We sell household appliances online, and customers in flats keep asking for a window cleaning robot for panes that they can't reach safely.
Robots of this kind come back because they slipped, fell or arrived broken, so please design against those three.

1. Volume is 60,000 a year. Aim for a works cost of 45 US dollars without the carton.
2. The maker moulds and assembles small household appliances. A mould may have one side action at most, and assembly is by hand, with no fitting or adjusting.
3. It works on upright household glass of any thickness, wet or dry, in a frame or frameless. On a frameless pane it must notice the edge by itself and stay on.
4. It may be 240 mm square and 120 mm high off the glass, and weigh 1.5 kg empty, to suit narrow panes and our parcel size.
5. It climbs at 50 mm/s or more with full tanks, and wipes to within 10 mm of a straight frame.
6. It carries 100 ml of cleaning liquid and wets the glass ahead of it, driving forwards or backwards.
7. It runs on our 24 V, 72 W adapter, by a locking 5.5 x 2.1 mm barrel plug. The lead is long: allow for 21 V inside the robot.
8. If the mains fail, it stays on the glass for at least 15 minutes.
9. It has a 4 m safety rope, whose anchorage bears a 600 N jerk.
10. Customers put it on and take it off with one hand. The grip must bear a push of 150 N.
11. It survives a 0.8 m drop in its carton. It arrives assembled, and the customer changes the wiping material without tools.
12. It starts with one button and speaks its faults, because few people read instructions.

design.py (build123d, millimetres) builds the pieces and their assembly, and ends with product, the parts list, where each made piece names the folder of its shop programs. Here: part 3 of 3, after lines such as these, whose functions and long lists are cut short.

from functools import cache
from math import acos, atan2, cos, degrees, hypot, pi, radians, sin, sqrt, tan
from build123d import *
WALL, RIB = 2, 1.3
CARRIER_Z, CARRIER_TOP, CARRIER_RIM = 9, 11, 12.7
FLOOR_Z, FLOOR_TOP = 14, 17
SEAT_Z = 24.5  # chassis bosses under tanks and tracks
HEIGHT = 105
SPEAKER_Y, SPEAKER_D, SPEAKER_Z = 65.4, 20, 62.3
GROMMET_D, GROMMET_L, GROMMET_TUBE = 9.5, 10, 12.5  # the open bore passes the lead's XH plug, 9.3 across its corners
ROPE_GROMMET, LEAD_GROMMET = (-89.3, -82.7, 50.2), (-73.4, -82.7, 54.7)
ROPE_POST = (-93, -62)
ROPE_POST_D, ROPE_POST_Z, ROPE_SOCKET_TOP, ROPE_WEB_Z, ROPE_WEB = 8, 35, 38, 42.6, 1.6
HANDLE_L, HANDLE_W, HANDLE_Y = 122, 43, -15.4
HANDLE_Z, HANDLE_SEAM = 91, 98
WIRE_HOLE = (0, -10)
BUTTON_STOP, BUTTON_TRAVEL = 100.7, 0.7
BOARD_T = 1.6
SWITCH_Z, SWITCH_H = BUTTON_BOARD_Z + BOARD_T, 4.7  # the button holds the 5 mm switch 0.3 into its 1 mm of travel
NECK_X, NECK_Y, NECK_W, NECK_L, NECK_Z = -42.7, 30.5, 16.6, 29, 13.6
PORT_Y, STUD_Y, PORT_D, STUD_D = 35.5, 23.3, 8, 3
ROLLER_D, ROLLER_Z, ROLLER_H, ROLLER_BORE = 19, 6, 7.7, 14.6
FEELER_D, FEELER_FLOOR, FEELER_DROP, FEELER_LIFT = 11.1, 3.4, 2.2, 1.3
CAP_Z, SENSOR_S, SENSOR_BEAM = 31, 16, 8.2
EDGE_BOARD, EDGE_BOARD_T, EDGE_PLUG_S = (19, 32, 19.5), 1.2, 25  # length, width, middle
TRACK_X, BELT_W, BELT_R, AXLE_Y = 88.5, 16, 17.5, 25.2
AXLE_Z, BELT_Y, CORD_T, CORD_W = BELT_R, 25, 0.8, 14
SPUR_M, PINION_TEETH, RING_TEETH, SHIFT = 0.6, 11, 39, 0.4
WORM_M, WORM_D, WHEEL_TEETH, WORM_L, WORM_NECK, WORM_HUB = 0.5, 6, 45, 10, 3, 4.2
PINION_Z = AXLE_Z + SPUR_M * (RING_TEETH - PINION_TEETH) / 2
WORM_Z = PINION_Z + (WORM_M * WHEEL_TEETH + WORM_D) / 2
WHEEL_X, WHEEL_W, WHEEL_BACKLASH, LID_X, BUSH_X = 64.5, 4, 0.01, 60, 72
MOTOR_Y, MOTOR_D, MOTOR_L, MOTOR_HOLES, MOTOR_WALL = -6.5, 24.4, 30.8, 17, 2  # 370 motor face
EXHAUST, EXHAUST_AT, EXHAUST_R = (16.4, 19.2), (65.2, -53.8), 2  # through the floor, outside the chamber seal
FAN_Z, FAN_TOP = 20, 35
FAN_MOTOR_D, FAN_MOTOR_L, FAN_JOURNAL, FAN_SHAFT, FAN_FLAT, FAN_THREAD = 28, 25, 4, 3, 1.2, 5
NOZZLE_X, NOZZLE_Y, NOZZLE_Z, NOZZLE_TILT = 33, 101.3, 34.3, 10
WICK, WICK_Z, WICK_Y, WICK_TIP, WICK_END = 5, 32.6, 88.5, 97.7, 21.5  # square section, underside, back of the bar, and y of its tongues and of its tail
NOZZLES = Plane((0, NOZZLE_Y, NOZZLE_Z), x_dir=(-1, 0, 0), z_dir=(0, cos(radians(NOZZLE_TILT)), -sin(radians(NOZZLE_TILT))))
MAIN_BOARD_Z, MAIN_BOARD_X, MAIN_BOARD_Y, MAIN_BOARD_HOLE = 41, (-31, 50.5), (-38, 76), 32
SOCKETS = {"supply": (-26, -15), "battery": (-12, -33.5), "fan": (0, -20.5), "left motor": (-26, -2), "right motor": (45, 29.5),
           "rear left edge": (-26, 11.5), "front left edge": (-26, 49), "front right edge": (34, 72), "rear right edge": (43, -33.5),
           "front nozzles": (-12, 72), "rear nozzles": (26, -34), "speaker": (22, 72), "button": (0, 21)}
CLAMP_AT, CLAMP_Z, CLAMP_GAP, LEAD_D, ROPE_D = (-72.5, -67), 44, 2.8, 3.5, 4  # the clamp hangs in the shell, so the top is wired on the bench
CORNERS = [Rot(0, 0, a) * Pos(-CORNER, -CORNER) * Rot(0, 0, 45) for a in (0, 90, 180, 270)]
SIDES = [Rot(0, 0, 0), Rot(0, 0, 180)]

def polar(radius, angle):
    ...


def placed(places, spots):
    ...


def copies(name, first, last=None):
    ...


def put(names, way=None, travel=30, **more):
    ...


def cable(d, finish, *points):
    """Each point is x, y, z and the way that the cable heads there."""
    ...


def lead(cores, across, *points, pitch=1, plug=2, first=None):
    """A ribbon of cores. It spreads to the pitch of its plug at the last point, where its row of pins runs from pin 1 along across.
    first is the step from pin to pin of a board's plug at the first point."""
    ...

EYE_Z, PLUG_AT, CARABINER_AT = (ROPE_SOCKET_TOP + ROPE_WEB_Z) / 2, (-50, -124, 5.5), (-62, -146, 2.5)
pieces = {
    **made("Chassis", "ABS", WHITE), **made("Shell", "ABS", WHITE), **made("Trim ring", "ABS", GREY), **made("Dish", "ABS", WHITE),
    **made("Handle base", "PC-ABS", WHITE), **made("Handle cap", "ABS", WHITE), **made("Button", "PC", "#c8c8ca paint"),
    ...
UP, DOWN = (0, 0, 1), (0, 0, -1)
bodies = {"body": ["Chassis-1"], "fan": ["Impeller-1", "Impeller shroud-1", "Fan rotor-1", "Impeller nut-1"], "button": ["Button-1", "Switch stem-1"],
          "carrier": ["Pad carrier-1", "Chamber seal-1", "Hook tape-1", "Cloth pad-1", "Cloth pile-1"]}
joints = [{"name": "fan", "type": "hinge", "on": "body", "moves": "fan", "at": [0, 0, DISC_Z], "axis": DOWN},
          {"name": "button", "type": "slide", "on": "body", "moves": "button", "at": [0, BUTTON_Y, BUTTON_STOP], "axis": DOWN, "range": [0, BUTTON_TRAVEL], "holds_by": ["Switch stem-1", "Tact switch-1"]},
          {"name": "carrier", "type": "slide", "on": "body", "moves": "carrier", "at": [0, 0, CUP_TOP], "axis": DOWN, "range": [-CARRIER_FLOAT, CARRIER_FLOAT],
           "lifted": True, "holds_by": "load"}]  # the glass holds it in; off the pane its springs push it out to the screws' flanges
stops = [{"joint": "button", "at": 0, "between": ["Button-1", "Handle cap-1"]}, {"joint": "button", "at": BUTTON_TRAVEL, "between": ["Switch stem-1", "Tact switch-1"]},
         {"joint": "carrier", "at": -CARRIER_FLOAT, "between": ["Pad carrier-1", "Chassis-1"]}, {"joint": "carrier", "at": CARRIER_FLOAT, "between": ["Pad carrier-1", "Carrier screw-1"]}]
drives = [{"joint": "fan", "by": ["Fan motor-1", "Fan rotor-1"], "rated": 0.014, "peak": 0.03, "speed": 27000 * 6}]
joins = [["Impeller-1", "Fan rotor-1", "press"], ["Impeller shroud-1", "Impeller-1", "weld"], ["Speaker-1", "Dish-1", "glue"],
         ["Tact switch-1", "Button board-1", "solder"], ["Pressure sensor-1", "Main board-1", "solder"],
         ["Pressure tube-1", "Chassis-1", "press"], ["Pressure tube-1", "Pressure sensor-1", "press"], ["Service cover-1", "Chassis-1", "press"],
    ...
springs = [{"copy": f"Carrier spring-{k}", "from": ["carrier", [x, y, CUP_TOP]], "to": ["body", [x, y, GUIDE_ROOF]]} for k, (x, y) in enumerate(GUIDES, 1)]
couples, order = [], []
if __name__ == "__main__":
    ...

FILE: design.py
    for k, name, out in ((1, "right", 1), (2, "left", -1)):
        case, lid, motor, rotor, screw_gear, wheel, shaft, pulley, free, band = (f"{piece}-{k}" for piece in (
            "Track case", "Gear lid", "Drive motor", "Drive rotor", "Worm", "Worm wheel", "Pinion shaft", "Drive pulley", "Idler", "Belt"))
        for part, members, at, axis in (("track", [pulley], (TRACK_X, -AXLE_Y, AXLE_Z), (-1, 0, 0)), ("idler", [free], (TRACK_X, AXLE_Y, AXLE_Z), (-1, 0, 0)),
                                        ("pinion", [shaft, wheel], (WHEEL_X, -AXLE_Y, PINION_Z), (-1, 0, 0)), ("worm", [screw_gear, rotor, f"Set screw-{k}"], (WHEEL_X, MOTOR_Y, WORM_Z), (0, -1, 0))):
            bodies[f"{name} {part}"] = members
            joints.append({"name": f"{name} {part}", "type": "hinge", "on": "body", "moves": f"{name} {part}", "at": [out * at[0], out * at[1], at[2]], "axis": axis})
        couples += [{"follows": f"{name} pinion", "drive": f"{name} track", "ratio": RING_TEETH / PINION_TEETH, "between": [shaft, pulley]},
                    {"follows": f"{name} worm", "drive": f"{name} pinion", "ratio": WHEEL_TEETH, "between": [screw_gear, wheel]},
                    {"follows": f"{name} idler", "drive": f"{name} track", "between": [free, pulley], "belt": band}]
        drives.append({"joint": f"{name} track", "by": [motor, rotor], "rated": 0.3, "peak": 0.8, "speed": 263})
        axles, bushes, cord = copies("Axle", 2 * k - 1, 2 * k), copies("Worm bush", 2 * k - 1, 2 * k), f"Belt cord-{k}"
        joins += [[wheel, shaft, "press"], [f"Case bush-{k}", case, "press"], [f"Lid bush-{k}", lid, "press"], *[[bush, lid, "press"] for bush in bushes], [band, cord, "overmould"]]
        outboard, inboard, nose, tail = (out, 0, 0), (-out, 0, 0), (0, -out, 0), (0, out, 0)
        order += [{"group": f"{name} belt", "steps": [put(cord), put(band, in_place="poured")]},
                  {"group": f"{name} belt set", "steps": [put(pulley), put(f"@{name} belt", inboard), put(free, inboard)]},
                  # The wheel is pressed on with an anvil under the pinion; its hub then pushes the bush into the case
                  {"group": f"{name} pinion set", "steps": [put(shaft), put(f"Case bush-{k}", inboard), put(wheel, inboard)]},
                  {"group": f"{name} motor set", "steps": [put(lid), put(f"Lid bush-{k}", outboard),
                                                           *[put(bush, path=[[0, way * out * 5, 0], [out * 20, 0, 0]]) for bush, way in zip(bushes, (-1, 1))],
                                                           put(screw_gear, outboard), put([motor, rotor], tail, 40), put(copies("Motor screw", 2 * k - 1, 2 * k), nose, 35), put(f"Set screw-{k}", UP)]},
                  {"group": f"{name} track unit", "steps": [put(case), put(f"@{name} belt set", DOWN, 45), put(axles, outboard, 35), put(f"@{name} pinion set", inboard, 35),
                                                            put(f"@{name} motor set", inboard), put(copies("Lid screw", 4 * k - 3, 4 * k), inboard)]}]

    for k, name, side in ((1, "Front", SIDES[0]), (2, "Rear", SIDES[1])):
        tank, spray = f"{name} tank-1", (side * Pos(NOZZLES.z_dir)).position
        joins += [[f"{name} tank lid-1", tank, "weld"], [f"Nozzle bezel-{k}", tank, "weld"], [f"Fill plug-{k}", tank, "press"], [f"Tank vent-{k}", f"{name} tank lid-1", "glue"]]
        order += [{"group": f"{name} nozzles", "steps": [put(f"Nozzle bezel-{k}"), put(copies("Atomiser", 2 * k - 1, 2 * k), -spray)]},
                  {"group": f"{name} sprayer", "steps": [put(tank), put(f"@{name} nozzles", spray), put(f"Wick-{k}", path=[list((side * Pos(0, -4)).position), [0, 0, 20]]),
                                                         put(f"{name} tank lid-1", UP), put(f"Tank vent-{k}", UP), put(f"Neck gasket-{k}", DOWN), put(f"Fill plug-{k}", DOWN)]}]

    CORNER_NAMES = ("rear left", "rear right", "front right", "front left")
    for k, (name, (x, y)) in enumerate(zip(CORNER_NAMES, placed(CORNERS, [(0, 0)])), 1):
        bodies[f"{name} roller"], bodies[f"{name} feeler"] = [f"Roller-{k}"], [f"Feeler-{k}"]
        joints += [{"name": f"{name} roller", "type": "hinge", "on": "body", "moves": f"{name} roller", "at": [x, y, ROLLER_Z + ROLLER_H / 2], "axis": UP},
                   {"name": f"{name} feeler", "type": "slide", "on": "body", "moves": f"{name} feeler", "at": [x, y, CARRIER_TOP], "axis": DOWN, "range": [-FEELER_LIFT, FEELER_DROP],
                    "lifted": True, "holds_by": "load"}]  # the glass holds it in, and it drops over the pane's edge without any lifting
        stops += [{"joint": f"{name} feeler", "at": FEELER_DROP, "between": [f"Feeler-{k}", "Chassis-1"]}, {"joint": f"{name} feeler", "at": -FEELER_LIFT, "between": [f"Feeler-{k}", f"Feeler cap-{k}"]}]
        springs.append({"copy": f"Feeler spring-{k}", "from": [f"{name} feeler", [x, y, FEELER_FLOOR]], "to": ["body", [x, y, CAP_Z]]})
        joins += [[f"Optical switch-{k}", f"Edge board-{k}", "solder"], [f"Roller-{k}", "Chassis-1", "snap"]]
        order.append({"group": f"{name} sensor", "steps": [put(f"Edge board-{k}"), put(f"Optical switch-{k}", DOWN)]})

    order += [
        {"group": "blower", "steps": [put("Fan cover-1"), put("Fan motor-1, Fan rotor-1", UP), put(copies("Fan motor screw", 1, 3), DOWN), put("Impeller-1, Impeller shroud-1", DOWN), put("Impeller nut-1", DOWN)]},
        {"group": "fan unit", "steps": [put("Fan housing-1"), put(copies("Fan mount", 1, 4), UP), put("@blower", UP, 40), put(copies("Cover screw", 1, 5), UP, 35)]},
        {"group": "controller", "steps": [put("Main board-1"), put("Pressure sensor-1", DOWN)]},
        {"group": "battery holder", "steps": [put("Battery bar-1"), put("Battery pad-1", DOWN)]},
        {"group": "keypad", "steps": [put("Button board-1"), put("Tact switch-1, Switch stem-1", UP)]},
        {"group": "handle", "steps": [put("Handle cap-1"), put("Button-1", DOWN), put("@keypad", DOWN), put(copies("Button screw", 1, 2), DOWN), put("Handle base-1", DOWN), put(copies("Tail screw", 1, 2), DOWN)]},
        {"group": "crown", "steps": [put("Dish-1"), put("Speaker-1", DOWN), put("@handle", UP), put(copies("Handle screw", 1, 4), DOWN, 50)]},
        # Lead and rope go through the open bores, plug and eye first, and their split grommets follow from inside
        {"group": "top", "steps": [put("Shell-1"), put("Rope grommet-1, Lead grommet-1", DOWN, 45), put("Rope eye-1", in_place="tied"), put("Cord clamp-1", DOWN, 35), put(copies("Clamp screw", 1, 2), DOWN, 35),
                                   put("Trim ring-1", UP), put("@crown", UP), put(copies("Dish screw", 1, 6), DOWN, 55)]},
        {"group": "wiper", "steps": [put("Pad carrier-1"), put("Chamber seal-1", UP), put("Hook tape-1", DOWN)]},
        {"group": "cloth", "steps": [put("Cloth pad-1"), put("Cloth pile-1", DOWN)]},
        put("Chassis-1"), put(copies("Roller", 1, 4), DOWN), put(copies("Feeler", 1, 4), UP, 55), put(copies("Feeler spring", 1, 4), UP, 55), put(copies("Feeler cap", 1, 4), UP),
        *[put(f"@{name} sensor", UP) for name in CORNER_NAMES], put(copies("Corner screw", 1, 8), UP),
        put(copies("Light pipe", 1, 2), UP, 40), put("Service cover-1", DOWN), put("Pressure tube-1", UP, 40),
        put("@Front sprayer", UP, 45), put("@Rear sprayer", UP, 45), put(copies("Tank screw", 1, 6), UP, 40),
        put("Fan gasket-1, Exhaust gasket-1", UP, 40), put("@fan unit", UP, 40), put(copies("Fan screw", 1, 4), UP, 45),
        put("@right track unit", UP, 70), put("@left track unit", UP, 70), put(copies("Track screw", 1, 8), UP, 50),
        put("Battery-1", UP, 50), put("@battery holder", UP), put(copies("Battery screw", 1, 2), UP, 35),
        put("@controller", UP, 40), put(copies("Board screw", 1, 4), UP, 35),
        put("@top", UP, 60), put(copies("Shell screw", 1, 7) + ["Anchor screw-1"], DOWN, 60),
        put(copies("Carrier spring", 1, 4), DOWN), put("@wiper", DOWN), put(copies("Carrier screw", 1, 4), DOWN), put("@cloth", DOWN),
        put("Supply plug-1", UP), put("Carabiner-1", UP)]

    # Rails: +24V, 3 A from the adapter, through the supply lead and the fuse; +BATT, 14.8 V from the pack, which a CN3704 charges with 0.5 A to 16.8 V;
    #   VSYS, 21 to 24 V from the mains by the long lead and diodes, or 20 V from the pack by the XL6019 step-up converter; a MOSFET cuts the pack off when the robot is switched off;
    #   +5V, 0.4 A by the step-down converter; +3V3, 0.15 A by the linear regulator.
    # Fan motor: VSYS 1.9 A at 4500 Pa (2.2 A at 21 V), held to 27000 rpm by speed command and tacho, by the fan lead. Drive motors: +24V 0.22 A (limited to 0.53 A) each from
    #   a DRV8870, so they stop when the mains fail; their shunts tell the controller of a frame, and their encoders share the six-way leads.
    #   Atomisers: +24V 0.1 A a pair, one pair at a time, a MOSFET and coil each, by the nozzle leads.
    # At work at 21 V: 2.2 + 0.44 + 0.1 + 0.04 = 2.8 A. The charger pauses whenever the tracks run, so fan and tracks start only on a full pack.
    #   While a track is over its rating, spray pauses too and the fan is held to 1.9 A: 3.0 A.
    # On the pack the controller lets the fan reach 3300 Pa, with 2.7 A at most. It is held at 2700, which leaves 36 N on the belts and 18 on the cloth: at a friction of 0.5 and 0.3 they bear
    #   23 N against 14 of weight. That takes 23 W, 1.6 A, for 19 minutes; the controller adds speed if the inertial sensor sees a slip.
    # Optical switches: +3V3, to four inputs by the edge leads. Speaker: PAM8302, by its lead. Button and its lamp: by the handle lead; a short press
    #   stops the tracks and a long one the fan. The status lamps and the pressure sensor are on the board.
    PAIR, THREE, ALONG_X, ALONG_Y = ["red", "black"], ["red", "white", "black"], (1, 0, 0), (0, 1, 0)
    AGAINST_X, AGAINST_Y = (-1, 0, 0), (0, -1, 0)
    FOUR, SIX = PAIR + ["blue", "yellow"], ["red", "white", "blue", "black", "yellow", "green"]

    def socket(name, aside=0):
        """The top of the mated plug: JST XH for supply, battery and fan, PH for the rest."""
        return (SOCKETS[name][0] + aside, SOCKETS[name][1], MAIN_BOARD_Z + BOARD_T + (9.8 if name in ("supply", "battery", "fan") else 8), *DOWN)

    def edge_lead(name, corner, *points):
        return lead(THREE, ALONG_Y if "left" in name else ALONG_X, (*placed([corner], [(EDGE_PLUG_S, 0)])[0], CAP_Z + WALL + EDGE_BOARD_T + 4, *UP), *points, socket(f"{name} edge"),
                    first=(corner * Pos(0, 2)).position - corner.position)

    def nozzle_lead(x, end, name, *points):
        return lead(PAIR, ALONG_X, (x, end * 99.5, 44.4, 0, end * 0.18, 1), (x, end * 95.5, 50, 0, -end, 0), *points, socket(name, 2 * x / NOZZLE_X))

    (rx, ry, rz), (lx, ly, lz), (cx, cy), tail_y = ROPE_GROMMET, LEAD_GROMMET, CLAMP_AT, MOTOR_Y + MOTOR_L + 7
    cables = [
        cable(LEAD_D, "black rubber", (*PLUG_AT, -1, 0, 0), (-70, -122, 26, 0, 0, 1), (lx, -118, 60, 0, 0.2, 1), (lx, -97, 81, 0, 1, 0), (lx, ly, lz + GROMMET_L + 1, *DOWN), (lx, ly, lz - 1.5, *DOWN),
              (cx, cy - 4, CLAMP_Z - CLAMP_GAP / 2, 0, 1, 0), (cx, cy + 5, CLAMP_Z - CLAMP_GAP / 2, 0, 1, 0), (-66, -49, 46, 1, 0.6, 0.5)),
        cable(ROPE_D, "black fabric", (CARABINER_AT[0] - 2, CARABINER_AT[1], 2.5, -1, 0, 0), (rx, -134, 28, 0, 0.3, 1), (rx, -120, 60, 0, 0.5, 1), (rx, -98, 77, 0, 1, 0), (rx, ry, rz + GROMMET_L + 1, *DOWN), (rx, ry, rz - 1.5, *DOWN),
              (ROPE_POST[0] + 1.3, ROPE_POST[1] - 8, EYE_Z, -0.15, 1, 0)),
        *lead(THREE, AGAINST_X, (-12, -45, 46, 0, 0, 1), (-12, -45, 52.4, *UP), (-12, -39.3, 58, 0, 1, 0), socket("battery"), pitch=1.4, plug=2.5),
        *lead(FOUR, AGAINST_X, (0, -9, FAN_TOP + WALL + FAN_MOTOR_L, *UP), (0, -14.8, 67, 0, -1, 0), (*SOCKETS["fan"], 60, *DOWN), socket("fan"), pitch=1.4, plug=2.5),
        *lead(SIX, AGAINST_Y, (WHEEL_X, tail_y, WORM_Z + 9, 0, 1, 0), (58, 40, 52, -1, 0.2, 0.3), (49, 32, 54.5, -1, -0.3, 0), socket("right motor")),
        *lead(SIX, AGAINST_Y, (-WHEEL_X, -tail_y, WORM_Z + 9, 0, -1, 0), (-56, -36, 50, 1, 0.3, 0), (-47, -22, 50.5, 0.3, 1, 0), (-39, -6, 52.5, 1, 0.8, 0.2), (-30, -2, 54.3, 1, 0, 0), socket("left motor")),
        *edge_lead("rear left", CORNERS[0], (-76, -87, 48, 0.7, -0.7, 0), (-62, -87, 49, 1, 0.5, 0.1), (-52, -68, 49.7, 0.4, 1, 0), (-44, -44, 49.3, 0.2, 1, 0), (-47, 0, 48.8, 0, 1, 0), (-39, 11.5, 51.5, 1, 0.2, 0.4), (-30, 11.5, 54.3, 1, 0, 0)),
        *edge_lead("rear right", CORNERS[1], (73, -72, 50, -0.8, 1, 0.2), (54, -56, 52, -1, 1, 0.1), (43.5, -38, 54.5, -0.1, 1, 0)),
        *edge_lead("front right", CORNERS[2], (70, 79, 50, -1, 0, 0.2), (42, 79, 53.5, -1, 0, 0.1), (34.5, 75.5, 54.5, -0.3, -1, 0)),
        *edge_lead("front left", CORNERS[3], (-70, 74, 50, 1, -0.6, 0.2), (-31, 50.5, 54.5, 1, -0.3, 0)),
        *[core for x in (-NOZZLE_X, NOZZLE_X) for core in nozzle_lead(x, 1, "front nozzles", (x / 2 - 6, 86, 51.5, -x / 20, -1, 0.1), (x / 16 - 12, 76.5, 54.5, 0, -1, 0))],
        *[core for x in (-NOZZLE_X, NOZZLE_X) for core in nozzle_lead(x, -1, "rear nozzles", (x / 2 + 6, -70, 53.3, -x / 40, 1, 0), (x / 16 + 26, -38.5, 54.5, 0, 1, 0))],
        # The three leads of the top have 75 mm of slack, so that they are plugged in with the top raised
        *lead(PAIR, ALONG_Y, (-66, -49, 46, 1, 0.6, 0.5), (-52, -50, 53.5, 1, -0.7, 0), (-36, -66, 53.8, 1, -0.2, 0), (-24, -54, 53.8, 0, 1, 0), (-41, -36, 53.5, -1, 1, 0), (-43, -24, 53.5, 0.7, 1, 0),
              (-31, -17.5, 57, 1, 0.55, 0), socket("supply"), pitch=1.4, plug=2.5),
        *lead(PAIR, ALONG_X, (4.5, SPEAKER_Y, SPEAKER_Z - 4, 0, -0.5, -1), (0, 57, 54, -1, -1, 0), (-10, 44, 54, 0, -1, 0), (5, 35, 54, 1, 0, 0), (20, 50, 54, 0.2, 1, 0), (22, 67.5, 54.5, 0, 1, 0), socket("speaker")),
        *lead(FOUR, ALONG_X, (0, -2, SWITCH_Z + 1.5, 0, -1, 0), (*WIRE_HOLE, HANDLE_Z, *DOWN),
              *[(*polar(10, a), 83 - a / 30, *polar(1, a + 90), -0.2) for a in range(0, 361, 90)], (0, 18, 61, 0, 0.3, -1), socket("button"), first=ALONG_X),
    ]

    product = {
        "name": "Window cleaning robot", "yearly": 60000, "pieces": pieces, "bodies": bodies, "joins": joins, "joints": joints, "stops": stops,
        "couples": couples, "springs": springs, "bends": [["Chamber seal-1", "Chassis-1"]], "drives": drives, "cables": cables, "order": order,
        "tools": [{"on": "Cloth pile-1", "at": [0, 80, 0], "payload_kg": 0.1}],  # the cloth is the tool; the payload is the 100 ml in the tanks
        "rolls": {"along": [0, 1, 0], "wheels": [["right track", "Drive pulley-1"], ["left track", "Drive pulley-2"]]},  # it runs on the belts round these
        "show": [{"move": {"button": BUTTON_TRAVEL}, "seconds": 0.4}, {"move": {"button": 0}, "light": True, "seconds": 0.3}, {"move": {"fan": 1440}, "seconds": 1, "steady": True},
                 {"move": {"roll": 160, "fan": 4320, "front right roller": 965, "rear right roller": 965}, "seconds": 2, "steady": True},
                 {"move": {"roll": 0, "fan": 7200, "front right roller": 0, "rear right roller": 0}, "seconds": 2, "steady": True}],
        "spec": {"size": [215, None, HEIGHT], "grams": 1300, "volts": 24, "watts": 72,
                 "flows": [{"of": "air", "bar": 0.045, "in": [0, 0, FLOOR_TOP], "out": [*EXHAUST_AT, FLOOR_TOP - 1], "bore": 5},
                           {"of": "water", "bar": 0.01, "in": [NECK_X, PORT_Y, SEAT_Z], "out": [NOZZLE_X, WICK_Y + 1, WICK_Z - 3], "bore": 5}],
                 "loads": [{"on": "Handle cap-1", "newtons": 150, "way": DOWN, "at": [0, HANDLE_Y - 20, HEIGHT]},
                           {"on": "Handle base-1", "newtons": 95, "way": UP, "at": [0, HANDLE_Y - 20, HANDLE_Z]},
                           {"on": "Shell-1", "newtons": 600, "way": [0, -1, 0], "at": [ROPE_POST[0], ROPE_POST[1] + ROPE_POST_D / 2, EYE_Z]}]},  # a fall into the rope, for a moment
    }
